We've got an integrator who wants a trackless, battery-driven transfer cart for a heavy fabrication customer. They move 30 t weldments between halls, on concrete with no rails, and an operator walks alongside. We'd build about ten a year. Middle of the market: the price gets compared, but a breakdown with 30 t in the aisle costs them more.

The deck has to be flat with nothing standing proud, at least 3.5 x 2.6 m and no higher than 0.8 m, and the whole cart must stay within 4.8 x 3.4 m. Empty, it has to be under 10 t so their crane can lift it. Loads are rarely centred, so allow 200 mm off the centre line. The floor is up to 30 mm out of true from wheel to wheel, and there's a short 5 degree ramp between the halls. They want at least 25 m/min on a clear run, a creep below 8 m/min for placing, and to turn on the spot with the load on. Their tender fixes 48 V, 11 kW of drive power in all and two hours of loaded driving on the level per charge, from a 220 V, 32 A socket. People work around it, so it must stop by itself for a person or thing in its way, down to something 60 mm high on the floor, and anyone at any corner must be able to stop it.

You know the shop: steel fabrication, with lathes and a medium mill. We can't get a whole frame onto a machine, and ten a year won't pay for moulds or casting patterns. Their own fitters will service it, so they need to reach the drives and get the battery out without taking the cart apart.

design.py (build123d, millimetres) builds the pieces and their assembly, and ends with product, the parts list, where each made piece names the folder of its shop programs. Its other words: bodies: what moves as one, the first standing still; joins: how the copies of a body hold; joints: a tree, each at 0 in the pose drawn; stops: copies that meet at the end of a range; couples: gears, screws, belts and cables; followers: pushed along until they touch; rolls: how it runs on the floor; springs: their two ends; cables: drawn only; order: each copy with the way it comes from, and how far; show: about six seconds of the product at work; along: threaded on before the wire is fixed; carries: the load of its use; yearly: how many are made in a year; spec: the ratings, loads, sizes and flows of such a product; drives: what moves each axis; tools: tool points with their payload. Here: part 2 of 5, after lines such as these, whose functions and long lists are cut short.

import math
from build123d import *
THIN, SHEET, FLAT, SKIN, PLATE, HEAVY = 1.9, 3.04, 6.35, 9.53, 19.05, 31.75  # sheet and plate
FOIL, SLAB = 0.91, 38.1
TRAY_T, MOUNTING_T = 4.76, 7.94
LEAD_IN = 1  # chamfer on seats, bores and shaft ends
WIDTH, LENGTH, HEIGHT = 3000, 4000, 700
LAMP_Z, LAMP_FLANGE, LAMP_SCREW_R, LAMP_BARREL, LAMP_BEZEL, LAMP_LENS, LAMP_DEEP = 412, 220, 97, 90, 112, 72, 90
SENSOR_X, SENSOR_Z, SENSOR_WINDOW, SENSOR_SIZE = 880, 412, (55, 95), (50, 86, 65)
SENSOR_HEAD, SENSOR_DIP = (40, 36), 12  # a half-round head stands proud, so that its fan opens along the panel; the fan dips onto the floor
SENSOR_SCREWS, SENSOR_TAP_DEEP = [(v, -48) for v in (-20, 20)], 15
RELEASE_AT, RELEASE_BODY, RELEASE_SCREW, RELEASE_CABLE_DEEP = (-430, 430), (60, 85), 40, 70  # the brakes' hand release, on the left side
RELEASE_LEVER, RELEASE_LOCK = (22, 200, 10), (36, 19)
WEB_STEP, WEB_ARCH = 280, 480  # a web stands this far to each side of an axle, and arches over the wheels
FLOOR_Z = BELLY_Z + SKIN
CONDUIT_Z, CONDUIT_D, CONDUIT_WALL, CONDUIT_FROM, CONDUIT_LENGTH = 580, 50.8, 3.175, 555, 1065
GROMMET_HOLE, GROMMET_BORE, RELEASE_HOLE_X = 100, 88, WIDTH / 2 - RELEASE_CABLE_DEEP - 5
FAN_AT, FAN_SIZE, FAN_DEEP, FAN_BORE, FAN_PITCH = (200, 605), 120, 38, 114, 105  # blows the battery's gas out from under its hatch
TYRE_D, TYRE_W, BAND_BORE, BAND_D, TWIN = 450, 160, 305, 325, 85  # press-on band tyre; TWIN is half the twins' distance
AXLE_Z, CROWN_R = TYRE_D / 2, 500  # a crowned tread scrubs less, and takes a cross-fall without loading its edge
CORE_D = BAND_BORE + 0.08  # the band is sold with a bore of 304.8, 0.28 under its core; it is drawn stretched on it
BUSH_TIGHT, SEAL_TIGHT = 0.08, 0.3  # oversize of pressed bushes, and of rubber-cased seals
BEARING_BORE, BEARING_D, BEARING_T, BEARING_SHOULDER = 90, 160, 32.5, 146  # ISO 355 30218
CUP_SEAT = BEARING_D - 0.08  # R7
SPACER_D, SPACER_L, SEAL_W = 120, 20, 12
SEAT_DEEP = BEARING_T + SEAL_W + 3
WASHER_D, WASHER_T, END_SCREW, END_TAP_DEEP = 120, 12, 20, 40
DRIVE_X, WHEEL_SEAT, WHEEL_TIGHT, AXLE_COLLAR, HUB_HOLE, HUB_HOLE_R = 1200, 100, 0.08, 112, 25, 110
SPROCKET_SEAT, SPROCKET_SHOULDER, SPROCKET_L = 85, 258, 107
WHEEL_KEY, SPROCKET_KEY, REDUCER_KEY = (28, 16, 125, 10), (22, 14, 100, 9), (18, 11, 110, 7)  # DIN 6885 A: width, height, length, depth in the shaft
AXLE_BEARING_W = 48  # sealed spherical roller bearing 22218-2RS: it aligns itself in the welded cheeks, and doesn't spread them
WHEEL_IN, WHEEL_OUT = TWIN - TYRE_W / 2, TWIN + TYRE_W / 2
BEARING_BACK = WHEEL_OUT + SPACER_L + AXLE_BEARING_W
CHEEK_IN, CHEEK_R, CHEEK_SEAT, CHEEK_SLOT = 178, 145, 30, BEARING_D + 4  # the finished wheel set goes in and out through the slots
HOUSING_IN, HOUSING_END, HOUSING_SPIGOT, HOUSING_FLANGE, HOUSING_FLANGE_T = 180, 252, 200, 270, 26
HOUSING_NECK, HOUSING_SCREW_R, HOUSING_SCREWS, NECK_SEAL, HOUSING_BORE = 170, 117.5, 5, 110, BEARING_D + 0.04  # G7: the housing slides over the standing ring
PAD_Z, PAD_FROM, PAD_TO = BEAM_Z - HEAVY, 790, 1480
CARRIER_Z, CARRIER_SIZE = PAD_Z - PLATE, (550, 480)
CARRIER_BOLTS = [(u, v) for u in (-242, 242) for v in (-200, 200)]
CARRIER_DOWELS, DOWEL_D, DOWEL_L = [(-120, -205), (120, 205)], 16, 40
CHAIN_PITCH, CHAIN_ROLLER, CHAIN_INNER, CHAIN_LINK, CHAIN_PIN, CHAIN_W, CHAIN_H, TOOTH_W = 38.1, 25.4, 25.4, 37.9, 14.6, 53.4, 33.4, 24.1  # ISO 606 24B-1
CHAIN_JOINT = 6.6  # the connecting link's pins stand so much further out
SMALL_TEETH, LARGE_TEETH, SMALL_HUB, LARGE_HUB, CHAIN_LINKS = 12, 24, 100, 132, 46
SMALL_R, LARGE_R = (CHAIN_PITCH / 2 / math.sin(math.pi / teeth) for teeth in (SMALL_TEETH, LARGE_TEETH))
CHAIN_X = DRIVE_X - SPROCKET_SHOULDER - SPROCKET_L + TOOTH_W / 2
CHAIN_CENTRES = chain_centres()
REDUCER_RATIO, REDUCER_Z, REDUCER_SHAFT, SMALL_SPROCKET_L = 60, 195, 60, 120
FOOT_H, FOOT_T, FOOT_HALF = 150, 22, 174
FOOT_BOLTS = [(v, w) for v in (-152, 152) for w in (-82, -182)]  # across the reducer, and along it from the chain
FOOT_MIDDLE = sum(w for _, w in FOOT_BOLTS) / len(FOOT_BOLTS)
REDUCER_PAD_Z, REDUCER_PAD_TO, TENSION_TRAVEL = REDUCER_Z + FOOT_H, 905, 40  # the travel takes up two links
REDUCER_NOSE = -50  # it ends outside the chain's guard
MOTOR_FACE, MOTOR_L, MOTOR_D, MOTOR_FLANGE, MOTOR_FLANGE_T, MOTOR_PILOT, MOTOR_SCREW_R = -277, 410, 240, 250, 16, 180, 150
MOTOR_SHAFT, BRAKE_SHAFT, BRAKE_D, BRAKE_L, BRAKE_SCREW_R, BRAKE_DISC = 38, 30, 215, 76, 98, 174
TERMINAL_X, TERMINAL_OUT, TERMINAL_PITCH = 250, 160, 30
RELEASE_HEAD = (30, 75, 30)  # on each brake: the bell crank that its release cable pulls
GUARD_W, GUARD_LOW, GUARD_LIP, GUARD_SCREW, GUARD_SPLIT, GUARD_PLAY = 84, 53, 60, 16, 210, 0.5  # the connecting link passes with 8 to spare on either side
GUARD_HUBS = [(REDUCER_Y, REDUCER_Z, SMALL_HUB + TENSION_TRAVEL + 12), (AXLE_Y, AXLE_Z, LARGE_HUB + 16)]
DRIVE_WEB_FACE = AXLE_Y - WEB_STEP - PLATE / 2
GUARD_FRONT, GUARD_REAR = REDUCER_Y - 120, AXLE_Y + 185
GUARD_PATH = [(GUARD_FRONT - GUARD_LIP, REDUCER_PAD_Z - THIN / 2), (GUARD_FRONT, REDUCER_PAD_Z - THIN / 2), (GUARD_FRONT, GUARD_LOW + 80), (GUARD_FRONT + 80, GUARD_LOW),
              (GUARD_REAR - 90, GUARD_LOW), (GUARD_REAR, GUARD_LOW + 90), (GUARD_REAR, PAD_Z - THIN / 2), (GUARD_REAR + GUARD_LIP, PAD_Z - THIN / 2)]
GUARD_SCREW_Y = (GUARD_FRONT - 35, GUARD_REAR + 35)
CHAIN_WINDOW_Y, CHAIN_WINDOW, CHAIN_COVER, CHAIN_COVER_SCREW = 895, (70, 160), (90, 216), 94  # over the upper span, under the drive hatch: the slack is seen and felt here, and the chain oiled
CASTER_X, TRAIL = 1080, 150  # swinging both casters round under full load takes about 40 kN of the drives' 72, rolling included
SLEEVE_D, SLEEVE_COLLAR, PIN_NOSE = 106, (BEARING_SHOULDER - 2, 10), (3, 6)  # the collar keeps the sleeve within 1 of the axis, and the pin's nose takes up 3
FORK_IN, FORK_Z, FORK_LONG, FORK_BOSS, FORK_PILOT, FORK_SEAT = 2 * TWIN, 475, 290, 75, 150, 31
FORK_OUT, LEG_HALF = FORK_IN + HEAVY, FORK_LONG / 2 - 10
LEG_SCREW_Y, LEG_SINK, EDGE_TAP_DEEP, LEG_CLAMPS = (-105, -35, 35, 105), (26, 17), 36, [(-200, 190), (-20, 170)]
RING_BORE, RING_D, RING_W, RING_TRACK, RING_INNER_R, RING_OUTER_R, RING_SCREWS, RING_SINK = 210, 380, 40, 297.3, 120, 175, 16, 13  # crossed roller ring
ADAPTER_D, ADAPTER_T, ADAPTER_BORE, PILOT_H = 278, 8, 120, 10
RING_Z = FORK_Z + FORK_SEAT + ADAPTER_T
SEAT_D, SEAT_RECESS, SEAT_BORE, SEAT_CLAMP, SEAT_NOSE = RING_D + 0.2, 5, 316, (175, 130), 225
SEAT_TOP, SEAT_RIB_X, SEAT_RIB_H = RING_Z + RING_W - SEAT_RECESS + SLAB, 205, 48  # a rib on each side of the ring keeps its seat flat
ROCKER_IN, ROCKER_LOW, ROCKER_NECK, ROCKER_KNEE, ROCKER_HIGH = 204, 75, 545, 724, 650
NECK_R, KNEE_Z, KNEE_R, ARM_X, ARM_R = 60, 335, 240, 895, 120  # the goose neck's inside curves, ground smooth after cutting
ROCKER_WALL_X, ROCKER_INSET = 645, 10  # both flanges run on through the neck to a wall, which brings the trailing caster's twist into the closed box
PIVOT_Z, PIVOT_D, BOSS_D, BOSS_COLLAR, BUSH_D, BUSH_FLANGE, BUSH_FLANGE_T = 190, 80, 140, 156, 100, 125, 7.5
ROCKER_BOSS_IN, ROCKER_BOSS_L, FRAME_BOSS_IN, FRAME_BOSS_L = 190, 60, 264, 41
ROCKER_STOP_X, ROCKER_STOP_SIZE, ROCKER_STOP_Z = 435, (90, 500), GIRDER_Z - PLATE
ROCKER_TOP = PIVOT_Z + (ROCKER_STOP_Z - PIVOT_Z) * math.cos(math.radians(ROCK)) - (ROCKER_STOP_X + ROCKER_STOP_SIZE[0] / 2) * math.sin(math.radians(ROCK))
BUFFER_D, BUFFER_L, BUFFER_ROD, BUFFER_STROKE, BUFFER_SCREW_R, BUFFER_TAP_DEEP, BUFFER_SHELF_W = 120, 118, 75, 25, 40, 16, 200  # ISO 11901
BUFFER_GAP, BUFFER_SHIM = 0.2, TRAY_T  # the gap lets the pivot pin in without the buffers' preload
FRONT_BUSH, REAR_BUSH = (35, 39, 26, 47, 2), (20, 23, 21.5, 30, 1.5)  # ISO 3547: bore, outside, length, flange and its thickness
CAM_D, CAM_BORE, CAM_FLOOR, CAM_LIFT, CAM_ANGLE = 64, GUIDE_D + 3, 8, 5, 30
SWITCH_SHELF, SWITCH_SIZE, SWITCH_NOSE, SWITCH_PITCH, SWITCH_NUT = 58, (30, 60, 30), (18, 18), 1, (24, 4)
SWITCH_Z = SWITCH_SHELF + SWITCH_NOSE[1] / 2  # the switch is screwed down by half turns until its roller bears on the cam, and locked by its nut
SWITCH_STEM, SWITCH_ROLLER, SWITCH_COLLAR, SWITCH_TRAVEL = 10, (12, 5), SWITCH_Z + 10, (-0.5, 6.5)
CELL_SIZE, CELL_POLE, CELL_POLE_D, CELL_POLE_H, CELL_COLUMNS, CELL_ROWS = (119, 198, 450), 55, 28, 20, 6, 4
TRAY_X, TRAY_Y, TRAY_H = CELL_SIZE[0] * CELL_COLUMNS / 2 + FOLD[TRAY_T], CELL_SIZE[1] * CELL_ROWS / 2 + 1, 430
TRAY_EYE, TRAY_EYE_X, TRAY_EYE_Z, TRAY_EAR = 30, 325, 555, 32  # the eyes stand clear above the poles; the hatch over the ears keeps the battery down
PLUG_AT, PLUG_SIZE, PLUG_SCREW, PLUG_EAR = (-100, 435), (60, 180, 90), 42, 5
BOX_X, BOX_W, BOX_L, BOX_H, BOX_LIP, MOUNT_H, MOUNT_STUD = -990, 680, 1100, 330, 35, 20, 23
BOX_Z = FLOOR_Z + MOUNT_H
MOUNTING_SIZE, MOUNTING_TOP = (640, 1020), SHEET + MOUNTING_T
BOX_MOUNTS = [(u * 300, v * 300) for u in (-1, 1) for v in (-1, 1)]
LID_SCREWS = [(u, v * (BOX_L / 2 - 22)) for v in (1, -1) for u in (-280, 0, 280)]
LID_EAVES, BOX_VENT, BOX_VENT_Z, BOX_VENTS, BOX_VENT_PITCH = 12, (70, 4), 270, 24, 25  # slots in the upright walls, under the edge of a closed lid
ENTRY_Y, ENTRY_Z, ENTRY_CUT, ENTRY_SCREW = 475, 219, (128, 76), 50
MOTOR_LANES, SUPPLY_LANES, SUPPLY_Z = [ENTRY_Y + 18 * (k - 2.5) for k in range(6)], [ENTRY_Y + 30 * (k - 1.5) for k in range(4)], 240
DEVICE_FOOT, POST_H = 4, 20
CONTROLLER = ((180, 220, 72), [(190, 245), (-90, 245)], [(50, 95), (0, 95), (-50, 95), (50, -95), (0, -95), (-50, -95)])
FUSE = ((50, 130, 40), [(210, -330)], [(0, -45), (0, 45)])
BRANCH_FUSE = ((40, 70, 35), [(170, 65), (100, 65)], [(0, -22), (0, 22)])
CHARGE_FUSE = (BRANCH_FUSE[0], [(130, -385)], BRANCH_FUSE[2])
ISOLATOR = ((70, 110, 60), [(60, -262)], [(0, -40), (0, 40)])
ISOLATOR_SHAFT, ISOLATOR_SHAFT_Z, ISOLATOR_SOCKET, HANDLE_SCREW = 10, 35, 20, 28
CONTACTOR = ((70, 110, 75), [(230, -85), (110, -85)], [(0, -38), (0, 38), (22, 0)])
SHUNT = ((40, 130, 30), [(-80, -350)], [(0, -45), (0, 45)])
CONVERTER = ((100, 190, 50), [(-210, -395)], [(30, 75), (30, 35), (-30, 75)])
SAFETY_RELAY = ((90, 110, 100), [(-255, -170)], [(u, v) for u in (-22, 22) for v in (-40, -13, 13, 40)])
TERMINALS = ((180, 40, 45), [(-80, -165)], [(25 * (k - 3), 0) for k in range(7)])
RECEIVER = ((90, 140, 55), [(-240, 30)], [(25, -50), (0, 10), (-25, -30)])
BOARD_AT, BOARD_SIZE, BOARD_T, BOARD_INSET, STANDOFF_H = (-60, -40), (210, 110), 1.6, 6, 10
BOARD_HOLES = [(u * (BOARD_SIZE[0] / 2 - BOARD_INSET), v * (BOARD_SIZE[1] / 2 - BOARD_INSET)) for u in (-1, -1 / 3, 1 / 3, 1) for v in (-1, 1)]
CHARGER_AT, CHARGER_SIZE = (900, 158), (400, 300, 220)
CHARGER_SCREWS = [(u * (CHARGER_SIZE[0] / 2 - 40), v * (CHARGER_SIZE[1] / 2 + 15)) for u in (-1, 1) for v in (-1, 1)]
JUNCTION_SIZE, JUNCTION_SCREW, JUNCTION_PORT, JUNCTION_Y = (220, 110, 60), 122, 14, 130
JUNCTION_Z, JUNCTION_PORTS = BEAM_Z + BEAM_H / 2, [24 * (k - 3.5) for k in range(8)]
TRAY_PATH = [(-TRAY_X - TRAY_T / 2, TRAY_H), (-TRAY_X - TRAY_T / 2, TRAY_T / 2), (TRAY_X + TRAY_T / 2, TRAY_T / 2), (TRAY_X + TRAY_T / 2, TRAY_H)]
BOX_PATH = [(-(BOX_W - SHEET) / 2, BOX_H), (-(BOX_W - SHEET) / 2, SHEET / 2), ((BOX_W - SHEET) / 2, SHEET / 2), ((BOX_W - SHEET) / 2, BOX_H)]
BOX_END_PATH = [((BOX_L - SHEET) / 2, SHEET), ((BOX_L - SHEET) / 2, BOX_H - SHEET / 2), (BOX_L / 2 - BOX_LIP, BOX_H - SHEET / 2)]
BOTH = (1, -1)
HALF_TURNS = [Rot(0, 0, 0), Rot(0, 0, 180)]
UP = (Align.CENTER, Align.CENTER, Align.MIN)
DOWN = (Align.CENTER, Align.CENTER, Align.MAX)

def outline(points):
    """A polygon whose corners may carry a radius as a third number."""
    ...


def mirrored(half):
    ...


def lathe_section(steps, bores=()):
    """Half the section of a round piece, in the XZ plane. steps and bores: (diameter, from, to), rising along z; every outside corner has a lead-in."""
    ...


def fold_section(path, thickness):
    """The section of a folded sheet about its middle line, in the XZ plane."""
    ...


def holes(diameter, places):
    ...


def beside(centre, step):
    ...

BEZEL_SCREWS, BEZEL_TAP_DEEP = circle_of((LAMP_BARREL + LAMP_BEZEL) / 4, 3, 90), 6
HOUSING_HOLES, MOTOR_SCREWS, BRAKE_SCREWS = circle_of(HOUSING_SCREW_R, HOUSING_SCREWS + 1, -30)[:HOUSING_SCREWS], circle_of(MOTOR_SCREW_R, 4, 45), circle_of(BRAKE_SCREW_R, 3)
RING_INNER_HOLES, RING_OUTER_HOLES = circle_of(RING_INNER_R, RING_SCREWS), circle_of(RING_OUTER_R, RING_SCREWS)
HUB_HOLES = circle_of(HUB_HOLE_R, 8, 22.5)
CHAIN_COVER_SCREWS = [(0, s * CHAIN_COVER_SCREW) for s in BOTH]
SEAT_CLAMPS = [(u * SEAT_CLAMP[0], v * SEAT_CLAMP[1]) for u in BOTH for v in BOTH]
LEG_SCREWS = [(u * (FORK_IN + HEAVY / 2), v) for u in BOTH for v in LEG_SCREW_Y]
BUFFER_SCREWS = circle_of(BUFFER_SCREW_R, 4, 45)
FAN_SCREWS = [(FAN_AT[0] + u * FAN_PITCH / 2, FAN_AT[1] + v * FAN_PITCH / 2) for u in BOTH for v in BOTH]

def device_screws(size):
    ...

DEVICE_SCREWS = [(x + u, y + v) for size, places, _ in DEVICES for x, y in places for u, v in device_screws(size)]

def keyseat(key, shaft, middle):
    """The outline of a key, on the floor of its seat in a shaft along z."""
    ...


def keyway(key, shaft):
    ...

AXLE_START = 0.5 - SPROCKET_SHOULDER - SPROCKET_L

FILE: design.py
AXLE_STEPS = [(SPROCKET_SEAT - 0.02, AXLE_START, -SPROCKET_SHOULDER), (BEARING_BORE + 0.02, -SPROCKET_SHOULDER, 0.5 - WHEEL_OUT), (WHEEL_SEAT + WHEEL_TIGHT, 0.5 - WHEEL_OUT, -WHEEL_IN),
              (AXLE_COLLAR, -WHEEL_IN, WHEEL_IN), (WHEEL_SEAT + WHEEL_TIGHT, WHEEL_IN, WHEEL_OUT - 0.5), (BEARING_BORE + 0.02, WHEEL_OUT - 0.5, BEARING_BACK + 1.5)]
AXLE_KEYS = [(WHEEL_KEY, WHEEL_SEAT, TWIN), (WHEEL_KEY, WHEEL_SEAT, -TWIN), (SPROCKET_KEY, SPROCKET_SEAT, -SPROCKET_SHOULDER - SPROCKET_L / 2)]


def make_axle():
    with BuildPart() as axle:
        revolve(lathe_section(AXLE_STEPS), Axis.Z)
        for key, shaft, middle in AXLE_KEYS:
            extrude(keyseat(key, shaft, middle), amount=key[1], mode=Mode.SUBTRACT)
        extrude(Rot(0, 0, 180) * keyseat(*AXLE_KEYS[2]), amount=SPROCKET_KEY[1], mode=Mode.SUBTRACT)  # the sprocket has two keys
        with Locations(Location((0, 0, AXLE_START), (180, 0, 0))):
            Hole(END_SCREW / 2, END_TAP_DEEP)  # M20
    return axle.part


def make_drive_core():  # pressed on the axle, up to its collar
    with BuildPart() as core:
        revolve(lathe_section([(CORE_D, -TYRE_W / 2, TYRE_W / 2)], [(WHEEL_SEAT, -TYRE_W / 2, TYRE_W / 2)]), Axis.Z)
        extrude(keyway(WHEEL_KEY, WHEEL_SEAT), amount=TWIN, both=True, mode=Mode.SUBTRACT)
        extrude(holes(HUB_HOLE, HUB_HOLES), amount=TWIN, both=True, mode=Mode.SUBTRACT)
    return core.part


def make_spacer_ring():
    with BuildPart() as ring:
        revolve(lathe_section([(SPACER_D, 0, SPACER_L)], [(BEARING_BORE + 0.1, 0, SPACER_L)]), Axis.Z)
    return ring.part


def make_end_washer():
    with BuildPart() as washer:
        revolve(lathe_section([(WASHER_D, 0, WASHER_T)], [(END_SCREW + 1, 0, WASHER_T)]), Axis.Z)
    return washer.part


HOUSING_FACE = CHEEK_IN + CHEEK_SEAT + FOIL
HOUSING_BACK = HOUSING_FACE + HOUSING_FLANGE_T


def make_bearing_housing():
    with BuildPart() as housing:
        revolve(lathe_section([(HOUSING_SPIGOT - 0.06, HOUSING_IN, HOUSING_FACE), (HOUSING_FLANGE, HOUSING_FACE, HOUSING_BACK), (HOUSING_NECK, HOUSING_BACK, HOUSING_END)],
                              [(HOUSING_BORE, HOUSING_IN, BEARING_BACK), (BEARING_SHOULDER, BEARING_BACK, BEARING_BACK + 4),
                               (BEARING_BORE + 10, BEARING_BACK + 4, HOUSING_END - SEAL_W), (NECK_SEAL, HOUSING_END - SEAL_W, HOUSING_END)]), Axis.Z)
        extrude(holes(17.5, HOUSING_HOLES), amount=HOUSING_END, mode=Mode.SUBTRACT)
    return housing.part


def make_housing_shim():  # packed on assembly to the welded cheeks' width, for 0.5 of float between the housings' shoulders
    with BuildPart() as shim:
        with BuildSketch():
            Circle(HOUSING_FLANGE / 2)
            add(holes(HOUSING_SPIGOT + 1, [(0, 0)]) + holes(17.5, HOUSING_HOLES), mode=Mode.SUBTRACT)
        extrude(amount=FOIL)
    return shim.part


def make_cheek():  # finished before it is welded; a jig holds the pair in line within what the bearings take
    top = CARRIER_Z - AXLE_Z
    with BuildPart() as cheek:
        with BuildSketch():
            with BuildLine():
                Polyline((CHEEK_R, 0), (CHEEK_R, top), (-CHEEK_R, top), (-CHEEK_R, 0))
                ThreePointArc((-CHEEK_R, 0), (0, -CHEEK_R), (CHEEK_R, 0))
            make_face()
            Circle(HOUSING_SPIGOT / 2, mode=Mode.SUBTRACT)
        extrude(amount=HEAVY)
        with Locations((0, 0, HEAVY)):
            Hole(HOUSING_FLANGE / 2 + 1, HEAVY - CHEEK_SEAT)
        chamfer(cheek.edges().filter_by(GeomType.CIRCLE).group_by(SortBy.RADIUS)[0].sort_by(Axis.Z)[-1], LEAD_IN)
        extrude(holes(16, HOUSING_HOLES), amount=HEAVY, mode=Mode.SUBTRACT)  # M16
        Box(CHEEK_SLOT, CHEEK_R, HEAVY, align=(Align.CENTER, Align.MAX, Align.MIN), mode=Mode.SUBTRACT)
    return cheek.part


def make_carrier_plate():
    with BuildPart() as plate:
        with BuildSketch():
            RectangleRounded(*CARRIER_SIZE, 25)
            add(holes(22, CARRIER_BOLTS), mode=Mode.SUBTRACT)
            add(holes(DOWEL_D + 0.03, CARRIER_DOWELS), mode=Mode.SUBTRACT)
        extrude(amount=PLATE)
    return plate.part


def make_nut_bar():
    with BuildPart() as bar:
        with BuildSketch():
            RectangleRounded(150, 50, 8)
            add(holes(16, [(w - FOOT_MIDDLE, 0) for _, w in FOOT_BOLTS[:2]]), mode=Mode.SUBTRACT)  # M16
        extrude(amount=PLATE)
    return bar.part


def make_guard_band():
    with BuildPart() as band:
        extrude(fold_section(GUARD_PATH, THIN), amount=GUARD_W / 2, both=True)
        extrude(holes(9, [(y, s * GUARD_SCREW) for y in GUARD_SCREW_Y for s in BOTH]), amount=PAD_Z, mode=Mode.SUBTRACT)
    return band.part


def hub_slots(way):
    """Openings for the sprockets' hubs that run out upward (1) or downward (-1)."""
    with BuildSketch() as slots:
        for y, z, width in GUARD_HUBS:
            with Locations((y, z + way * width / 2)):
                SlotCenterToCenter(width, width, rotation=90)
    return slots.sketch


def make_guard_side():
    with BuildPart() as side:
        with BuildSketch():
            add(outline([(GUARD_FRONT, GUARD_SPLIT - 1), *GUARD_PATH[2:6], (GUARD_REAR, GUARD_SPLIT - 1)]))
            add(hub_slots(1), mode=Mode.SUBTRACT)
        extrude(amount=THIN)
    return side.part


def make_guard_wall():
    with BuildPart() as wall:
        with BuildSketch():
            add(outline([(GUARD_FRONT, GUARD_SPLIT + 1), (GUARD_REAR, GUARD_SPLIT + 1), (GUARD_REAR, PAD_Z), (DRIVE_WEB_FACE + PLATE, PAD_Z), (DRIVE_WEB_FACE + PLATE, WEB_ARCH),
                         (DRIVE_WEB_FACE, WEB_ARCH), (DRIVE_WEB_FACE, REDUCER_PAD_Z), (GUARD_FRONT, REDUCER_PAD_Z)]))
            add(hub_slots(-1), mode=Mode.SUBTRACT)
        extrude(amount=SHEET)
    return wall.part


def make_chain_cover():
    with BuildPart() as cover:
        with BuildSketch():
            RectangleRounded(*CHAIN_COVER, 10)
            add(holes(9, CHAIN_COVER_SCREWS), mode=Mode.SUBTRACT)
        extrude(amount=SHEET)
    return cover.part


def make_guard_baffle():
    with BuildPart() as baffle:
        Box(GUARD_W + 2 * GUARD_PLAY, WEB_ARCH - REDUCER_PAD_Z, SHEET, align=UP)
    return baffle.part


# ================================================================ casters and rocker
def make_caster_core():
    half, shoulder = TYRE_W / 2, TYRE_W / 2 - SEAT_DEEP
    with BuildPart() as core:
        revolve(lathe_section([(CORE_D, -half, half)], [(CUP_SEAT, -half, -shoulder), (BEARING_SHOULDER, -shoulder, shoulder), (CUP_SEAT, shoulder, half)]), Axis.Z)
    return core.part


def make_cone_sleeve():  # faced to suit, for 0.1 of end play in the clamped pair of bearings
    half = TYRE_W / 2 - SEAT_DEEP + BEARING_T - CONE_W
    with BuildPart() as sleeve:
        collar, edge = SLEEVE_COLLAR[0], SLEEVE_COLLAR[1] / 2
        revolve(lathe_section([(SLEEVE_D, -half, -edge), (collar, -edge, edge), (SLEEVE_D, edge, half)], [(BEARING_BORE + 0.1, -half, half)]), Axis.Z)
    return sleeve.part


def plain_pin(diameter, half):
    r, (lift, nose) = diameter / 2, PIN_NOSE
    with BuildPart() as pin:
        revolve(Plane.XZ * outline([(0, -half), (r - lift, -half), (r, nose - half), (r, half - nose), (r - lift, half), (0, half)]), Axis.Z)
        with Locations(Pos(0, 0, half), Location((0, 0, -half), (180, 0, 0))):
            Hole(END_SCREW / 2, END_TAP_DEEP)  # M20
    return pin.part


def make_caster_pin():
    return plain_pin(BEARING_BORE - 0.03, FORK_OUT - 0.5)  # short, so that the end washers clamp legs, spacers, cones and sleeves


def make_pivot_pin():
    return plain_pin(PIVOT_D - 0.08, FRAME_BOSS_IN + FRAME_BOSS_L)


def leg_outline(stock=0):
    top = FORK_Z - AXLE_Z + stock
    return outline([(-TRAIL - LEG_HALF, top), (-TRAIL - LEG_HALF, top - 60 - stock, 40), (-50, -FORK_BOSS, 90), (FORK_BOSS, -FORK_BOSS, 60), (FORK_BOSS, 40, 100),
                    (LEG_HALF - TRAIL, top - 40 - stock, 60), (LEG_HALF - TRAIL, top)])


def make_fork_leg():  # its top edge is milled with the bore, and bears on the fork plate
    with BuildPart() as leg:
        with BuildSketch():
            add(leg_outline())
            Circle(BEARING_BORE / 2, mode=Mode.SUBTRACT)
        extrude(amount=HEAVY)
        chamfer(leg.edges().filter_by(GeomType.CIRCLE).filter_by(lambda edge: edge.is_closed).sort_by(Axis.Z)[-1], LEAD_IN)
        extrude(holes(6.6, LEG_CLAMPS), amount=HEAVY, mode=Mode.SUBTRACT)  # fixture holes
        with Locations(*[Location((y - TRAIL, FORK_Z - AXLE_Z, HEAVY / 2), (-90, 0, 0)) for y in LEG_SCREW_Y]):
            Hole(8, EDGE_TAP_DEEP)  # M16
    return leg.part


def make_fork_plate():  # no weld touches it, so that the ring's seat stays flat
    with BuildPart() as plate:
        with BuildSketch():
            RectangleRounded(2 * FORK_OUT + 20, FORK_LONG, 10)
            Circle(FORK_PILOT / 2, mode=Mode.SUBTRACT)
        extrude(amount=HEAVY)
        with Locations((0, 0, HEAVY)):
            Hole(ADAPTER_D / 2 + 1, HEAVY - FORK_SEAT)
        chamfer(plate.edges().filter_by(GeomType.CIRCLE).filter_by(lambda edge: edge.is_closed).group_by(SortBy.RADIUS)[0].sort_by(Axis.Z)[-1], LEAD_IN)
        extrude(holes(12, RING_INNER_HOLES), amount=HEAVY, mode=Mode.SUBTRACT)  # M12
        with Locations(*[(x, y, HEAVY) for x, y in LEG_SCREWS]):
            CounterBoreHole(8.75, LEG_SINK[0] / 2, LEG_SINK[1])
    return plate.part


def make_swivel_adapter():
    with BuildPart() as adapter:
        revolve(lathe_section([(FORK_PILOT - 0.08, -PILOT_H, 0), (ADAPTER_D, 0, ADAPTER_T), (RING_BORE - 0.04, ADAPTER_T, ADAPTER_T + PILOT_H)],
                              [(ADAPTER_BORE, -PILOT_H, ADAPTER_T + PILOT_H)]), Axis.Z)
        extrude(holes(13.5, RING_INNER_HOLES), amount=ADAPTER_T, mode=Mode.SUBTRACT)
    return adapter.part


def make_ring_seat():
    with BuildPart() as seat:
        with BuildSketch():
            with Locations((-SEAT_NOSE, 0)):
                Rectangle(SEAT_NOSE + CASTER_X - ROCKER_WALL_X - SKIN, 2 * ROCKER_IN, align=(Align.MIN, Align.CENTER))
            Circle(SEAT_BORE / 2, mode=Mode.SUBTRACT)
        extrude(amount=SLAB)
        with Locations((0, 0, SLAB)):
            Hole(SEAT_D / 2, SEAT_RECESS)
        chamfer(seat.edges().filter_by(GeomType.CIRCLE).group_by(SortBy.RADIUS)[-1].sort_by(Axis.Z)[-1], LEAD_IN)
        extrude(holes(12, RING_OUTER_HOLES) + holes(6.6, SEAT_CLAMPS), amount=SLAB, mode=Mode.SUBTRACT)  # M12; fixture holes
    return seat.part


def make_seat_rib():
    with BuildPart() as rib:
        with BuildSketch():
            add(outline(mirrored([(ROCKER_IN - 12, 0), (ROCKER_IN, 12), (ROCKER_IN, SEAT_RIB_H)])))
        extrude(amount=PLATE)
    return rib.part


def make_rocker_web():
    tip, arm = CASTER_X + SEAT_NOSE + ROCKER_INSET, RING_Z + 1
    with BuildPart() as web:
        with BuildSketch():
            add(outline(mirrored([(ROCKER_KNEE, ROCKER_LOW, 80), (ROCKER_KNEE, KNEE_Z, KNEE_R), (ARM_X, arm, ARM_R), (tip, arm), (tip, ROCKER_HIGH - 8), (CASTER_X, ROCKER_HIGH),
                                  (ROCKER_NECK, ROCKER_HIGH, 100), (ROCKER_NECK, ROCKER_TOP, NECK_R)])))
            add(holes(BOSS_D + 2, [(0, PIVOT_Z)]), mode=Mode.SUBTRACT)
        extrude(amount=SLAB)
    return web.part


def make_rocker_flange():
    with BuildPart() as flange:
        with BuildSketch():
            Rectangle(2 * ROCKER_WALL_X, 2 * ROCKER_IN)
            add(holes(BUFFER_D + 10, beside((0, 0), ROCKER_STOP_X)), mode=Mode.SUBTRACT)  # for a buffer above, and its screws below
        extrude(amount=SKIN)
    return flange.part


def make_buffer_shelf():
    with BuildPart() as shelf:
        with BuildSketch():
            Rectangle(BUFFER_SHELF_W, 2 * ROCKER_IN)
            add(holes(11, BUFFER_SCREWS), mode=Mode.SUBTRACT)
        extrude(amount=SLAB)
    return shelf.part


def make_buffer_shim():  # 1.5 to 8 thick: picked for each buffer from the gap that it leaves when the rocker is first hung without shims
    with BuildPart() as shim:
        with BuildSketch():
            Circle(BUFFER_D / 2)
            add(holes(11, BUFFER_SCREWS), mode=Mode.SUBTRACT)
        extrude(amount=BUFFER_SHIM)
    return shim.part


def make_thrust_washer():  # its thickness is picked on assembly, to leave 0.3 between the two weldments
    with BuildPart() as washer:
        with BuildSketch():
            Circle(BUSH_FLANGE / 2 + 5)
            Circle(PIVOT_D / 2 + 0.25, mode=Mode.SUBTRACT)
        extrude(amount=FLAT)
    return washer.part


def make_rocker_wall():
    with BuildPart() as wall:
        Box(2 * ROCKER_IN, ROCKER_HIGH - ROCKER_LOW - 2 * ROCKER_INSET, SKIN, align=UP)
    return wall.part


def make_rocker_boss():  # bored in line after welding, like the frame's
    with BuildPart() as boss:
        collar = ROCKER_IN + SLAB - ROCKER_BOSS_IN
        revolve(lathe_section([(BOSS_D, 0, collar), (BOSS_COLLAR, collar, ROCKER_BOSS_L)], [(BUSH_D, 0, ROCKER_BOSS_L)]), Axis.Z)
    return boss.part


# ================================================================ battery tray and control box
def make_battery_tray():
    with BuildPart() as tray:
        extrude(fold_section(TRAY_PATH, TRAY_T), amount=TRAY_Y, both=True)
    return tray.part


def make_tray_end():
    side, top = TRAY_X + TRAY_T + 3, TRAY_EYE_Z + TRAY_EAR
    with BuildPart() as end:
        with BuildSketch():
            add(outline(mirrored([(side, 0, 5), (side, top, 20), (2 * TRAY_EYE_X - side, top, 20), (2 * TRAY_EYE_X - side, TRAY_H + 30, 20)])))
            add(holes(TRAY_EYE, beside((0, TRAY_EYE_Z), TRAY_EYE_X)), mode=Mode.SUBTRACT)  # for shackles of 1 t
            add(holes(5, beside((PLUG_AT[0], PLUG_AT[1] - FLOOR_Z), PLUG_SCREW)), mode=Mode.SUBTRACT)  # M5 for the plug
        extrude(amount=FLAT)
    return end.part

def make_control_box():
    with BuildPart() as box:
        extrude(fold_section(BOX_PATH, SHEET), amount=BOX_L / 2, both=True)
        extrude(holes(10, BOX_MOUNTS), amount=SHEET, mode=Mode.SUBTRACT)
        with BuildSketch(Plane.YZ):
            with Locations(*beside((0, ENTRY_Z - BOX_Z), ENTRY_Y)):
                RectangleRounded(*ENTRY_CUT, 4)
                add(holes(5.5, [(0, s * ENTRY_SCREW) for s in BOTH]))
        extrude(amount=BOX_W, mode=Mode.SUBTRACT)
        with BuildSketch(Plane.YZ):
            with Locations((0, BOX_VENT_Z)), GridLocations(BOX_VENT_PITCH, 0, BOX_VENTS, 1):
                SlotOverall(*BOX_VENT, rotation=90)
        extrude(amount=BOX_W, both=True, mode=Mode.SUBTRACT)
        extrude(Plane.YZ * holes(2 * ISOLATOR_SHAFT, [(ISOLATOR[1][0][1], MOUNTING_TOP + ISOLATOR_SHAFT_Z)]), amount=-BOX_W, mode=Mode.SUBTRACT)
    return box.part


def make_box_end():
    with BuildPart() as end:
        extrude(fold_section(BOX_END_PATH, SHEET), amount=BOX_W / 2 - SHEET, both=True)
        extrude(Plane.XY.offset(BOX_H) * holes(5.5, [(v, u) for u, v in LID_SCREWS if v > 0]), amount=-SHEET, mode=Mode.SUBTRACT)
        with BuildSketch(Plane.YZ):  # clears the box's folds
            with Locations(*beside((0, SHEET), BOX_W / 2 - SHEET)):
                Rectangle(8, 8, rotation=45)
        extrude(amount=BOX_L, mode=Mode.SUBTRACT)
    return end.part


def make_mounting_plate():  # wired on the bench; it spreads the controllers' heat
    with BuildPart() as plate:
        with BuildSketch():
            RectangleRounded(*MOUNTING_SIZE, 8)
            add(holes(10, BOX_MOUNTS), mode=Mode.SUBTRACT)
            add(holes(5, DEVICE_SCREWS) + holes(3, [(BOARD_AT[0] + u, BOARD_AT[1] + v) for u, v in BOARD_HOLES]), mode=Mode.SUBTRACT)  # M5 and M3
        extrude(amount=MOUNTING_T)
    return plate.part


def make_box_lid():
    with BuildPart() as lid:
        with BuildSketch():
            RectangleRounded(BOX_W + 2 * LID_EAVES, BOX_L, 4)
            add(holes(5.5, LID_SCREWS), mode=Mode.SUBTRACT)
        extrude(amount=SHEET)
    return lid.part


def make_relay_board():
    with BuildPart() as board:
        with BuildSketch():
            Rectangle(*BOARD_SIZE)
            add(holes(3.2, BOARD_HOLES), mode=Mode.SUBTRACT)
        extrude(amount=BOARD_T)
    return board.part


# ================================================================ bought: running gear
def make_tyre_band():
    with BuildPart() as band:
        revolve(lathe_section([(BAND_D, -TYRE_W / 2, TYRE_W / 2)], [(BAND_BORE, -TYRE_W / 2, TYRE_W / 2)]), Axis.Z)
    return band.part


def make_tyre_tread():
    foot, crown = TYRE_W / 2 - 2, TYRE_W / 2 - 8
    shoulder = TYRE_D / 2 - CROWN_R + math.sqrt(CROWN_R ** 2 - crown ** 2)
    with BuildPart() as tread:
        with BuildSketch(Plane.XZ) as section:
            with BuildLine():
                Polyline((shoulder, crown), (BAND_D / 2, foot), (BAND_D / 2, -foot), (shoulder, -crown))
                ThreePointArc((shoulder, -crown), (TYRE_D / 2, 0), (shoulder, crown))
            make_face()
            fillet(section.vertices().group_by(Axis.X)[-1], 8)
        revolve(axis=Axis.Z)
    return tread.part


CUP_W, CUP_ANGLE, CONE_W, ROLLER_LEAN, ROLLER_APEX, ROLLER_OUT, ROLLERS = 26, 16, 30, 14.2, -231.2, 255.5, 21


def make_bearing_cup():
    small, large = ((z - ROLLER_APEX) * math.tan(math.radians(CUP_ANGLE)) + 0.04 for z in (0, CUP_W))
    with BuildPart() as cup:
        revolve(Plane.XZ * outline([(small, 0), (BEARING_D / 2, 0, 2), (BEARING_D / 2, CUP_W), (large, CUP_W)]), Axis.Z)
    return cup.part


def make_bearing_cone():  # rollers and cone are one solid, without the cage
    taper = math.radians(CUP_ANGLE - ROLLER_LEAN)
    low, high, long = 6.4, 26.8, 20.4
    small, large = ((z - ROLLER_APEX) * math.tan(math.radians(ROLLER_LEAN) - taper) + 0.4 for z in (low, high))
    front, bore = BEARING_T - CONE_W, BEARING_BORE / 2
    with BuildPart() as cone:
        revolve(Plane.XZ * outline([(bore, front), (small + 2, front), (small + 2, low), (small, low), (large, high), (large + 5, high), (large + 5, BEARING_T), (bore, BEARING_T, 2.5)]), Axis.Z)
        with Locations(*[Rot(0, 0, 360 * (k + 0.5) / ROLLERS) * Pos(0, 0, ROLLER_APEX) * Rot(0, ROLLER_LEAN, 0) * Pos(0, 0, ROLLER_OUT) for k in range(ROLLERS)]):
            Cone((ROLLER_OUT - long / 2) * math.tan(taper), (ROLLER_OUT + long / 2) * math.tan(taper), long)
    return cone.part


RACE_R = 74  # the sphere of the axle bearing's outer race


def make_axle_bearing_outer():  # its two seals are one solid with it
    half, lip = AXLE_BEARING_W / 2, BEARING_BORE / 2 + 7.1
    edge = math.sqrt(RACE_R ** 2 - (half - 5) ** 2)
    with BuildPart() as ring:
        with BuildSketch(Plane.XZ):
            with BuildLine():
                Polyline((edge, half - 5), (lip, half - 5), (lip, half - 2), (edge, half - 2), (edge, half), (BEARING_D / 2 - 1.5, half), (BEARING_D / 2, half - 1.5), (BEARING_D / 2, 0))
                mirror(about=Plane.XZ)
                ThreePointArc((edge, -half + 5), (RACE_R, 0), (edge, half - 5))
            make_face()
        revolve(axis=Axis.Z)
    return ring.part


def make_axle_bearing_inner():  # both rows of rollers are one solid with it
    half, bore, rib, race = AXLE_BEARING_W / 2, BEARING_BORE / 2, BEARING_BORE / 2 + 7, RACE_R - 0.04
    edge = math.sqrt(race ** 2 - (half - 7) ** 2)
    with BuildPart() as ring:
        with BuildSketch(Plane.XZ):
            with BuildLine():
                Polyline((edge, half - 7), (rib, half - 7), (rib, half), (bore + 1.5, half), (bore, half - 1.5), (bore, 0))
                mirror(about=Plane.XZ)
                ThreePointArc((edge, -half + 7), (race, 0), (edge, half - 7))
            make_face()
        revolve(axis=Axis.Z)
    return ring.part


BUFFER_H, BUFFER_PISTON = BUFFER_L - BUFFER_STROKE, (85, 15, 55)  # the piston's diameter, its length, and its height when the rod is out


def make_buffer_body():  # its seals and filling valve are left out
    bore, long, at = BUFFER_PISTON
    with BuildPart() as body:
        revolve(lathe_section([(BUFFER_D, 0, BUFFER_H)]), Axis.Z)
        extrude(Plane.XY.offset(at - BUFFER_STROKE) * holes(bore + 0.1, [(0, 0)]), amount=BUFFER_STROKE + long, mode=Mode.SUBTRACT)
        extrude(Plane.XY.offset(at) * holes(BUFFER_ROD + 0.1, [(0, 0)]), amount=BUFFER_H, mode=Mode.SUBTRACT)
        extrude(holes(10, BUFFER_SCREWS), amount=BUFFER_TAP_DEEP, mode=Mode.SUBTRACT)
    return body.part


def make_buffer_rod():
    bore, long, at = BUFFER_PISTON
    with BuildPart() as rod:
        revolve(lathe_section([(bore, at, at + long), (BUFFER_ROD, at + long, BUFFER_L)]), Axis.Z)
    return rod.part


def lip_seal(shaft, outside):  # the sprung lip is drawn as it lies on the shaft
    """DIN 3760 A; the air side lies on z = 0."""
    r, rim = shaft / 2, (outside + SEAL_TIGHT) / 2
    with BuildPart() as seal:
        revolve(Plane.XZ * outline([(r + 1.5, 0), (rim, 0), (rim, SEAL_W), (rim - 2.5, SEAL_W), (rim - 2.5, 2.5), (r + 4, 2.5), (r + 4, 10), (r + 1, 10), (r, 8.5), (r, 7.5), (r + 1.5, 4)]), Axis.Z)
    return seal.part


def make_hub_seal():
    return lip_seal(SPACER_D, BEARING_D)


def make_axle_seal():
    return lip_seal(BEARING_BORE, NECK_SEAL)


def make_sealing_cap():  # a skin of rubber on a steel cup, drawn as one solid
    with BuildPart() as cap:
        Cylinder((NECK_SEAL + SEAL_TIGHT) / 2, SEAL_W, align=UP)
        with Locations((0, 0, SEAL_W)):
            Hole(NECK_SEAL / 2 - 3, SEAL_W - 3)
    return cap.part


def parallel_key(key, shaft):
    with BuildPart() as bar:
        extrude(keyseat(key, shaft, 0), amount=key[1])
    return bar.part


def make_wheel_key():
    return parallel_key(WHEEL_KEY, WHEEL_SEAT)


def make_sprocket_key():
    return parallel_key(SPROCKET_KEY, SPROCKET_SEAT)


def make_swivel_outer_ring():
    track, vee = RING_TRACK / 2 + 0.25, 11.3
    with BuildPart() as ring:
        revolve(Plane.XZ * outline([(track, 0), (RING_D / 2, 0, 2), (RING_D / 2, RING_W, 2), (track, RING_W), (track, RING_W / 2 + vee), (track + vee, RING_W / 2), (track, RING_W / 2 - vee)]), Axis.Z)
        with Locations(*[(x, y, RING_W) for x, y in RING_OUTER_HOLES]):
            CounterBoreHole(7, 10, RING_SINK)
    return ring.part


def make_swivel_inner_ring():
    track, vee, middle = RING_TRACK / 2, 11.3, RING_W / 2
    with BuildPart() as ring:  # the row of rollers is one ridge
        revolve(Plane.XZ * outline([(RING_BORE / 2, 0, 2), (track - 0.25, 0), (track - 0.25, middle - vee), (track, middle - vee), (track + vee, middle), (track, middle + vee),
                                    (track - 0.25, middle + vee), (track - 0.25, RING_W), (RING_BORE / 2, RING_W, 2)]), Axis.Z)
        with Locations(*[Location((x, y, 0), (180, 0, 0)) for x, y in RING_INNER_HOLES]):
            CounterBoreHole(7, 10, RING_SINK)
    return ring.part


def flanged_bush(bore, outside, length, flange, flange_t, tight=BUSH_TIGHT):
    """The flange's underside lies on z = 0."""
    with BuildPart() as bush:
        Cylinder((outside + tight) / 2, length - flange_t, align=DOWN)
        Cylinder(flange / 2, flange_t, align=UP)
        Hole(bore / 2)
    return bush.part


def make_pivot_bush():
    return flanged_bush(PIVOT_D, BUSH_D, ROCKER_BOSS_L + BUSH_FLANGE_T, BUSH_FLANGE, BUSH_FLANGE_T)


def make_front_bush():
    return flanged_bush(*FRONT_BUSH)


def make_rear_bush():
    return flanged_bush(*REAR_BUSH)


def sprocket(teeth, radius, hub, length, bore, key):  # the ISO 606 flanks are straight
    """The teeth lie about z = 0, the hub toward +z; a gap and a keyway point along +x."""
    seat, tip, root = CHAIN_ROLLER / 2 + 0.3, radius + 0.4 * CHAIN_ROLLER, radius - 0.55 * CHAIN_ROLLER
    flank = math.radians(62)
    foot = (radius - seat * math.cos(flank), seat * math.sin(flank))
    top = (foot[0] + 22 * math.sin(flank - 0.2), foot[1] + 22 * math.cos(flank - 0.2))
    with BuildPart() as wheel:
        revolve(Plane.XZ * outline([(bore / 2, -TOOTH_W / 2), (root, -TOOTH_W / 2), (tip, 4 - TOOTH_W / 2), (tip, TOOTH_W / 2 - 4), (root, TOOTH_W / 2),
                                    (hub / 2, TOOTH_W / 2), (hub / 2, length - TOOTH_W / 2), (bore / 2, length - TOOTH_W / 2)]), Axis.Z)
        with BuildSketch(mode=Mode.PRIVATE) as gap:
            with BuildLine():
                ThreePointArc(foot, (radius - CHAIN_ROLLER / 2, 0), (foot[0], -foot[1]))
                Polyline((foot[0], -foot[1]), (top[0], -top[1]), top, foot)
            make_face()
        with BuildSketch():
            with PolarLocations(0, teeth):
                add(gap.sketch)
        extrude(amount=TOOTH_W / 2, both=True, mode=Mode.SUBTRACT)
        for turn in HALF_TURNS:
            extrude(turn * keyway(key, bore), amount=length, both=True, mode=Mode.SUBTRACT)
    return wheel.part


def make_small_sprocket():
    return sprocket(SMALL_TEETH, SMALL_R, SMALL_HUB, SMALL_SPROCKET_L, REDUCER_SHAFT, REDUCER_KEY)


def make_large_sprocket():
    return sprocket(LARGE_TEETH, LARGE_R, LARGE_HUB, SPROCKET_L, SPROCKET_SEAT, SPROCKET_KEY)


def chain_pins():
    """The pins' places, clockwise from the small sprocket at the origin; the large one lies along +x."""
    lean = math.asin((SMALL_R - LARGE_R) / CHAIN_CENTRES)
    run, wrap = CHAIN_CENTRES * math.cos(lean) / CHAIN_PITCH, LARGE_TEETH * (0.5 - lean / math.pi)
    large, degrees = Vector(CHAIN_CENTRES, 0), math.degrees(lean)
    pins = []
    for k in range(CHAIN_LINKS):
        if k < run:
            pins.append(Vector(k * CHAIN_PITCH, SMALL_R).rotate(Axis.Z, -degrees))
        elif k < run + wrap:
            pins.append(large + Vector(0, LARGE_R).rotate(Axis.Z, -degrees - (k - run) * 360 / LARGE_TEETH))
        elif k < 2 * run + wrap:
            pins.append(large + Vector((run + wrap - k) * CHAIN_PITCH, -LARGE_R).rotate(Axis.Z, degrees))
        else:
            pins.append(Vector(0, -SMALL_R).rotate(Axis.Z, degrees - (k - 2 * run - wrap) * 360 / SMALL_TEETH))
    return pins


def make_chain():  # its links are one solid that stands still
    pins = chain_pins()
    links = [Location((p + q) / 2, (0, 0, math.degrees(math.atan2(q.Y - p.Y, q.X - p.X)))) for p, q in zip(pins, pins[1:] + pins[:1])]
    with BuildPart() as chain:
        for places, face, thick in ((links[::2], CHAIN_INNER / 2, (CHAIN_LINK - CHAIN_INNER) / 2), (links[1::2], CHAIN_LINK / 2 + 0.3, 5)):
            with BuildSketch(Plane.XY.offset(face), Plane.XY.offset(-face - thick)):
                with Locations(*places):
                    SlotCenterToCenter(CHAIN_PITCH, CHAIN_H)
            extrude(amount=thick)
        with Locations(*pins):
            Cylinder(CHAIN_ROLLER / 2, CHAIN_INNER)
            Cylinder(CHAIN_PIN / 2, CHAIN_W)
        with Locations(*pins[5:7]):  # the connecting link
            Cylinder(CHAIN_PIN / 2, CHAIN_W / 2 + CHAIN_JOINT, align=UP)
        with Locations(links[5] * Pos(0, 0, CHAIN_W / 2 + 1)):
            Cylinder(1.6, CHAIN_PITCH + 2 * CHAIN_PIN, rotation=(0, 90, 0))  # its cotter
    return chain.part


# The gear motor's pieces share one origin, in the chain's plane; z points outward
MOTOR_BACK = MOTOR_FACE - MOTOR_L
OUTPUT_END = SMALL_SPROCKET_L - TOOTH_W / 2 - 0.5
MOTOR_KEY, BRAKE_KEY = (10, 8, 45, 5), (8, 7, 25, 4)


def make_reducer_case():
    with BuildPart() as case:
        revolve(lathe_section([(MOTOR_D, MOTOR_FACE + 20, -170), (190, -170, -60), (130, -60, REDUCER_NOSE)]), Axis.Z)
        with BuildSketch(Plane.XY.offset(MOTOR_FACE)):
            RectangleRounded(MOTOR_FLANGE, MOTOR_FLANGE, 20)
            add(holes(12, MOTOR_SCREWS), mode=Mode.SUBTRACT)
        extrude(amount=20)
        with Locations((FOOT_H - FOOT_T / 2, 0, FOOT_MIDDLE)):
            Box(FOOT_T, 2 * FOOT_HALF, 150)
        with Locations((FOOT_H / 2, 0, FOOT_MIDDLE)):
            Box(FOOT_H, 170, 120)
        extrude(Plane.YZ * holes(17.5, FOOT_BOLTS), amount=FOOT_H, mode=Mode.SUBTRACT)
        rooms = [(MOTOR_PILOT, MOTOR_FACE, MOTOR_FACE + 5), (60.1, MOTOR_FACE + 5, -247), (200, -247, -180), (75.1, -180, REDUCER_NOSE)]
        revolve(Plane.XZ * outline([(0, MOTOR_FACE), *[(d / 2, z) for d, *ends in rooms for z in ends], (0, REDUCER_NOSE)]), Axis.Z, mode=Mode.SUBTRACT)
    return case.part


def make_reducer_output():  # the planet carrier and its shaft; teeth are left out
    with BuildPart() as shaft:
        revolve(lathe_section([(190, -210, -180.5), (75, -180.5, -TOOTH_W / 2), (REDUCER_SHAFT - 0.02, -TOOTH_W / 2, OUTPUT_END)]), Axis.Z)
        for turn in HALF_TURNS:
            extrude(turn * keyseat(REDUCER_KEY, REDUCER_SHAFT, (OUTPUT_END - TOOTH_W / 2) / 2), amount=REDUCER_KEY[1])
        with Locations((0, 0, OUTPUT_END)):
            Hole(END_SCREW / 2, END_TAP_DEEP)
    return shaft.part


def make_reducer_input():
    with BuildPart() as sleeve:
        revolve(lathe_section([(60, MOTOR_FACE + 6, -246.5), (90, -246.5, -210.5)]), Axis.Z)
        extrude(Plane.XY.offset(MOTOR_FACE) * (holes(MOTOR_SHAFT, [(0, 0)]) + keyway(MOTOR_KEY, MOTOR_SHAFT)), amount=61, mode=Mode.SUBTRACT)
    return sleeve.part


def make_motor_stator():  # frame, poles and bearings are one solid
    with BuildPart() as stator:
        revolve(lathe_section([(MOTOR_D - 16, MOTOR_BACK, MOTOR_BACK + 25), (MOTOR_D, MOTOR_BACK + 25, MOTOR_FACE), (MOTOR_PILOT - 0.04, MOTOR_FACE, MOTOR_FACE + 4)]), Axis.Z)
        with BuildSketch(Plane.XY.offset(MOTOR_FACE)):
            RectangleRounded(MOTOR_FLANGE, MOTOR_FLANGE, 20)
            add(holes(13.5, MOTOR_SCREWS), mode=Mode.SUBTRACT)
        extrude(amount=-MOTOR_FLANGE_T)
        with Locations((0, TERMINAL_OUT - 30, TERMINAL_X - CHAIN_X)):
            Box(80, 60, 110)  # terminal box
        with Locations((0, 0, MOTOR_FACE - MOTOR_L / 2)):
            Cylinder(76, MOTOR_L - 60, mode=Mode.SUBTRACT)
        Hole(22.55, -2 * MOTOR_BACK)
        extrude(Plane.XY.offset(MOTOR_BACK) * holes(8, BRAKE_SCREWS), amount=20, mode=Mode.SUBTRACT)
    return stator.part


def make_motor_rotor():
    with BuildPart() as rotor:
        revolve(lathe_section([(BRAKE_SHAFT, MOTOR_BACK - 45, MOTOR_BACK), (45, MOTOR_BACK, MOTOR_BACK + 30.5), (100, MOTOR_BACK + 30.5, MOTOR_BACK + 120),
                               (150, MOTOR_BACK + 120, MOTOR_FACE - 30.5), (45, MOTOR_FACE - 30.5, MOTOR_FACE + 6), (MOTOR_SHAFT, MOTOR_FACE + 6, MOTOR_FACE + 60)]), Axis.Z)
        extrude(keyseat(MOTOR_KEY, MOTOR_SHAFT, MOTOR_FACE + 33), amount=MOTOR_KEY[1])
        extrude(keyseat(BRAKE_KEY, BRAKE_SHAFT, MOTOR_BACK - 20), amount=BRAKE_KEY[1])
    return rotor.part


def make_brake_body():
    with BuildPart() as brake:
        revolve(lathe_section([(BRAKE_D, MOTOR_BACK - BRAKE_L, MOTOR_BACK)], [(54, MOTOR_BACK - BRAKE_L, MOTOR_BACK - 23.1), (BRAKE_DISC + 6, MOTOR_BACK - 23.1, MOTOR_BACK - 10.9), (54, MOTOR_BACK - 10.9, MOTOR_BACK)]), Axis.Z)
        with Locations((0, BRAKE_D / 2 - 5, MOTOR_BACK - BRAKE_L)):
            Box(*RELEASE_HEAD, align=(Align.CENTER, Align.MIN, Align.MIN))
        extrude(Plane.XY.offset(MOTOR_BACK) * holes(8.4, BRAKE_SCREWS), amount=-BRAKE_L, mode=Mode.SUBTRACT)
    return brake.part


def make_brake_disc():
    with BuildPart() as disc:
        revolve(lathe_section([(48, MOTOR_BACK - 36, MOTOR_BACK - 23), (BRAKE_DISC, MOTOR_BACK - 23, MOTOR_BACK - 11), (48, MOTOR_BACK - 11, MOTOR_BACK - 1)], [(BRAKE_SHAFT, MOTOR_BACK - 36, MOTOR_BACK - 1)]), Axis.Z)
        extrude(Plane.XY.offset(MOTOR_BACK) * keyway(BRAKE_KEY, BRAKE_SHAFT), amount=-40, mode=Mode.SUBTRACT)
    return disc.part


# ================================================================ bought: electrics
def make_cell():
    with BuildPart() as cell:
        with BuildSketch():
            RectangleRounded(CELL_SIZE[0], CELL_SIZE[1], 5)
        extrude(amount=CELL_SIZE[2])
        with Locations((0, 0, CELL_SIZE[2])):
            Cylinder(17, 14, align=UP)  # valve
            with Locations((0, CELL_POLE), (0, -CELL_POLE)):
                Cylinder(CELL_POLE_D / 2, CELL_POLE_H, align=UP)
    return cell.part


def make_battery_plug():  # both halves are one solid
    with BuildPart() as plug:
        Box(*PLUG_SIZE, align=UP)
        Box(2 * PLUG_SCREW + 20, 40, PLUG_EAR, align=UP)
        extrude(holes(5.5, beside((0, 0), PLUG_SCREW)), amount=PLUG_EAR, mode=Mode.SUBTRACT)
    return plug.part


def device(kind):
    """A housing with a foot for two screws and terminal posts on top."""
    (width, length, height), _, posts = kind
    with BuildPart() as housing:
        Box(width, length, height, align=UP)
        fillet(housing.edges().filter_by(Axis.Z), 5)
        Box(width, length + 32, DEVICE_FOOT, align=UP)
        extrude(Plane.XY.offset(height) * holes(16, posts), amount=POST_H)
        extrude(holes(5.5, device_screws(kind[0])), amount=DEVICE_FOOT, mode=Mode.SUBTRACT)
    return housing.part


def make_motor_controller():
    with BuildPart() as controller:
        add(device(CONTROLLER))
        with BuildSketch(Plane.XY.offset(CONTROLLER[0][2])):
            with GridLocations(16, 0, 10, 1):
                Rectangle(4, 140)  # cooling ribs
        extrude(amount=12)
    return controller.part


def make_main_fuse():
    return device(FUSE)


def make_branch_fuse():
    return device(BRANCH_FUSE)


def make_charge_fuse():
    return device(CHARGE_FUSE)


def make_release_handle():  # its key frees it; it opens the brakes only while it is held a quarter turn round, and springs back; drawn locked, as one solid
    hub, barrel = RELEASE_LOCK
    with BuildPart() as handle:
        Cylinder(RELEASE_SCREW + 8, DEVICE_FOOT, align=UP)
        Cylinder(hub / 2, 18, align=UP)
        with Locations((0, 0, 18)):
            Box(*RELEASE_LEVER, align=(Align.CENTER, Align.MAX, Align.MAX))
            Hole(barrel / 2, 1)
            Box(2.5, 10, 12, align=DOWN, mode=Mode.SUBTRACT)  # the keyhole
        Cylinder(RELEASE_BODY[0] / 2, RELEASE_BODY[1], align=DOWN)
        extrude(holes(4.5, beside((0, 0), RELEASE_SCREW)), amount=DEVICE_FOOT, mode=Mode.SUBTRACT)
    return handle.part


def make_battery_fan():  # frame, struts and impeller are one solid
    with BuildPart() as fan:
        with BuildSketch():
            RectangleRounded(FAN_SIZE, FAN_SIZE, 6)
            Circle(FAN_BORE / 2, mode=Mode.SUBTRACT)
            add(holes(4.4, [(u - FAN_AT[0], v - FAN_AT[1]) for u, v in FAN_SCREWS]), mode=Mode.SUBTRACT)
            Circle(26)
        extrude(amount=FAN_DEEP)
        with PolarLocations(0, 2, 0, 180):
            Box(FAN_BORE + 2, 5, 3, align=UP)
        with Locations((0, 0, FAN_DEEP / 2 + 2)), PolarLocations(38, 7):
            Box(32, 36, 1.5, rotation=(45, 0, 0))
    return fan.part


def make_isolator():
    with BuildPart() as isolator:
        add(device(ISOLATOR))
        with Locations((-ISOLATOR[0][0] / 2, 0, ISOLATOR_SHAFT_Z)):
            Box(2 * ISOLATOR_SOCKET, ISOLATOR_SHAFT + 0.4, ISOLATOR_SHAFT + 0.4, mode=Mode.SUBTRACT)
    return isolator.part


def make_isolator_handle():
    reach = WIDTH / 2 + BOX_X + ISOLATOR[1][0][0] - ISOLATOR[0][0] / 2 + ISOLATOR_SOCKET - 2
    with BuildPart() as handle:
        Cylinder(HANDLE_SCREW + 8, DEVICE_FOOT, align=UP)
        Cylinder(20, 8, align=UP)
        Box(10, 50, 18, align=UP)
        Box(ISOLATOR_SHAFT, ISOLATOR_SHAFT, reach, align=DOWN)
        extrude(holes(4.5, beside((0, 0), HANDLE_SCREW)), amount=DEVICE_FOOT, mode=Mode.SUBTRACT)
    return handle.part


def make_contactor():
    return device(CONTACTOR)


def make_shunt():
    return device(SHUNT)


def make_converter():
    return device(CONVERTER)


def make_safety_relay():
    return device(SAFETY_RELAY)


def make_terminal_strip():
    return device(TERMINALS)


def make_receiver():
    return device(RECEIVER)


def make_charger():
    width, length, height = CHARGER_SIZE
    with BuildPart() as charger:
        Box(width, length, height, align=UP)
        fillet(charger.edges().filter_by(Axis.Z), 12)
        Box(width - 40, length + 60, DEVICE_FOOT, align=UP)
        extrude(holes(9, CHARGER_SCREWS), amount=DEVICE_FOOT, mode=Mode.SUBTRACT)
        with BuildSketch(Plane.XY.offset(height)):
            with GridLocations(25, 0, 13, 1):
                Rectangle(5, length - 40)  # cooling ribs
        extrude(amount=20)
    return charger.part


def make_junction_box():
    width, height, depth = JUNCTION_SIZE
    with BuildPart() as box:
        Box(width, height, depth, align=UP)
        fillet(box.edges().filter_by(Axis.Z), 8)
        Box(2 * JUNCTION_SCREW + 20, 30, DEVICE_FOOT, align=UP)
        extrude(holes(6.6, beside((0, 0), JUNCTION_SCREW)), amount=DEVICE_FOOT, mode=Mode.SUBTRACT)
        extrude(Plane.XZ.offset(height / 2) * holes(18, [(u, depth / 2) for u in JUNCTION_PORTS]), amount=JUNCTION_PORT)  # keyed sockets
    return box.part


def make_cable_entry():
    with BuildPart() as entry:
        with BuildSketch():
            RectangleRounded(ENTRY_CUT[0] + 16, 2 * ENTRY_SCREW + 16, 6)
            add(holes(14.5, [(y - ENTRY_Y, REDUCER_Z - ENTRY_Z) for y in MOTOR_LANES]), mode=Mode.SUBTRACT)
            add(holes(21.5, [(y - ENTRY_Y, SUPPLY_Z - ENTRY_Z) for y in SUPPLY_LANES]), mode=Mode.SUBTRACT)
            add(holes(5.5, [(0, s * ENTRY_SCREW) for s in BOTH]), mode=Mode.SUBTRACT)
        extrude(amount=12)
    return entry.part


def make_web_grommet():
    bore, hole, lip = GROMMET_BORE / 2, GROMMET_HOLE / 2, GROMMET_HOLE / 2 + 5
    with BuildPart() as ring:
        revolve(Plane.XZ * outline([(bore, -2), (lip, -2), (lip, 0), (hole, 0), (hole, SKIN), (lip, SKIN), (lip, SKIN + 2), (bore, SKIN + 2)]), Axis.Z)
    return ring.part


def make_conduit_bush():
    return flanged_bush(20, CONDUIT_D - 2 * CONDUIT_WALL, 20, CONDUIT_D, 3, tight=0.6)


def make_box_mount():  # the rubber and its two plates are one solid
    with BuildPart() as mount:
        Cylinder(15, MOUNT_H, align=UP)
        with Locations((0, 0, MOUNT_H / 2)):
            Cylinder(4, MOUNT_H + 2 * MOUNT_STUD)
    return mount.part


def make_limit_switch():  # its body stands on z = 0, with its threaded nose down
    width, height, depth = SWITCH_SIZE
    low, high = (SWITCH_COLLAR - SWITCH_Z + end for end in SWITCH_TRAVEL)
    with BuildPart() as switch:
        Box(width, depth, height, align=UP)
        Cylinder(SWITCH_NOSE[0] / 2, SWITCH_NOSE[1], align=DOWN)
        extrude(Plane.XY.offset(low) * holes(SWITCH_STEM + 4, [(0, 0)]), amount=high - low + 2, mode=Mode.SUBTRACT)
        extrude(Plane.XY.offset(low) * holes(SWITCH_STEM + 0.1, [(0, 0)]), amount=-height, mode=Mode.SUBTRACT)
    return switch.part


def make_switch_pin():  # stem and roller are one solid
    axis, collar = (CAM_D + SWITCH_ROLLER[0]) / 2 - SWITCH_Z, SWITCH_COLLAR - SWITCH_Z
    with BuildPart() as pin:
        with Locations((0, 0, collar)):
            Cylinder(SWITCH_STEM / 2, collar - axis, align=DOWN)
            Cylinder(SWITCH_STEM / 2 + 1.5, 2, align=UP)
        with Locations((0, 0, axis)):
            Cylinder(SWITCH_ROLLER[0] / 2, SWITCH_ROLLER[1], rotation=(0, 90, 0))
    return pin.part


def make_photo_sensor():
    width, height, depth = SENSOR_SIZE
    with BuildPart() as sensor:
        with BuildSketch():
            RectangleRounded(width, height, 3)
        extrude(amount=-depth)
        Cylinder(SENSOR_HEAD[0] / 2, SENSOR_HEAD[1], rotation=(90, 0, 0))  # the scanning head
        extrude(Plane.YZ.offset(width / 2) * holes(5, SENSOR_SCREWS), amount=-SENSOR_TAP_DEEP, mode=Mode.SUBTRACT)
    return sensor.part


def make_lamp_body():
    with BuildPart() as lamp:
        Cylinder(LAMP_BEZEL / 2, 8, align=UP)
        fillet(lamp.edges().group_by(Axis.Z)[-1], 4)
        Cylinder(LAMP_BARREL / 2, LAMP_DEEP, align=DOWN)
        with Locations((0, 0, 8)):
            Hole(LAMP_LENS / 2, 4)
            with PolarLocations(44, 12):
                Hole(2, 4)  # the sounder's openings
        extrude(holes(3, BEZEL_SCREWS), amount=BEZEL_TAP_DEEP, mode=Mode.SUBTRACT)
    return lamp.part


def make_lamp_lens():
    with BuildPart() as lens:
        with Locations((0, 0, 4)):
            Cylinder(LAMP_LENS / 2 - 0.05, 16, align=UP)
        fillet(lens.edges().group_by(Axis.Z)[-1], 11)
    return lens.part


def operator(height):
    """The collar and threaded barrel of a 22 mm panel device."""
    with BuildPart() as collar:
        Cylinder(14.75, height, align=UP)
        fillet(collar.edges().group_by(Axis.Z)[-1], 1.2)
        Cylinder(11, 13, align=DOWN)
    return collar.part


def make_stop_button():
    with BuildPart() as button:
        add(operator(11))
        revolve(Plane.XZ * outline([(0, 11), (9, 11), (9, 20), (20, 20, 1.5), (20, 39, 9.5), (0, 39)]), Axis.Z)
    return button.part


def make_key_switch():
    with BuildPart() as switch:
        add(operator(9))
        Cylinder(9.5, 16, align=UP)
        Box(2.4, 22, 42, align=UP)
    return switch.part


def make_selector():
    with BuildPart() as switch:
        add(operator(9))
        Box(8, 26, 27, align=UP)
    return switch.part


def make_reset_button():
    with BuildPart() as button:
        add(operator(10))
        Cylinder(11, 14, align=UP)
    return button.part


def make_pilot_lamp():
    with BuildPart() as lamp:
        add(operator(6))
        revolve(Plane.XZ * outline([(0, 6), (12, 6), (12, 16, 7), (0, 16)]), Axis.Z)
    return lamp.part


BLOCK_DEEP = 44


def make_contact_block():
    with BuildPart() as block:
        Cylinder(14.5, 12, align=DOWN)
        with Locations((0, 0, -12)):
            Box(30, 38, BLOCK_DEEP - 12, align=DOWN)
        Hole(11, 12)
    return block.part
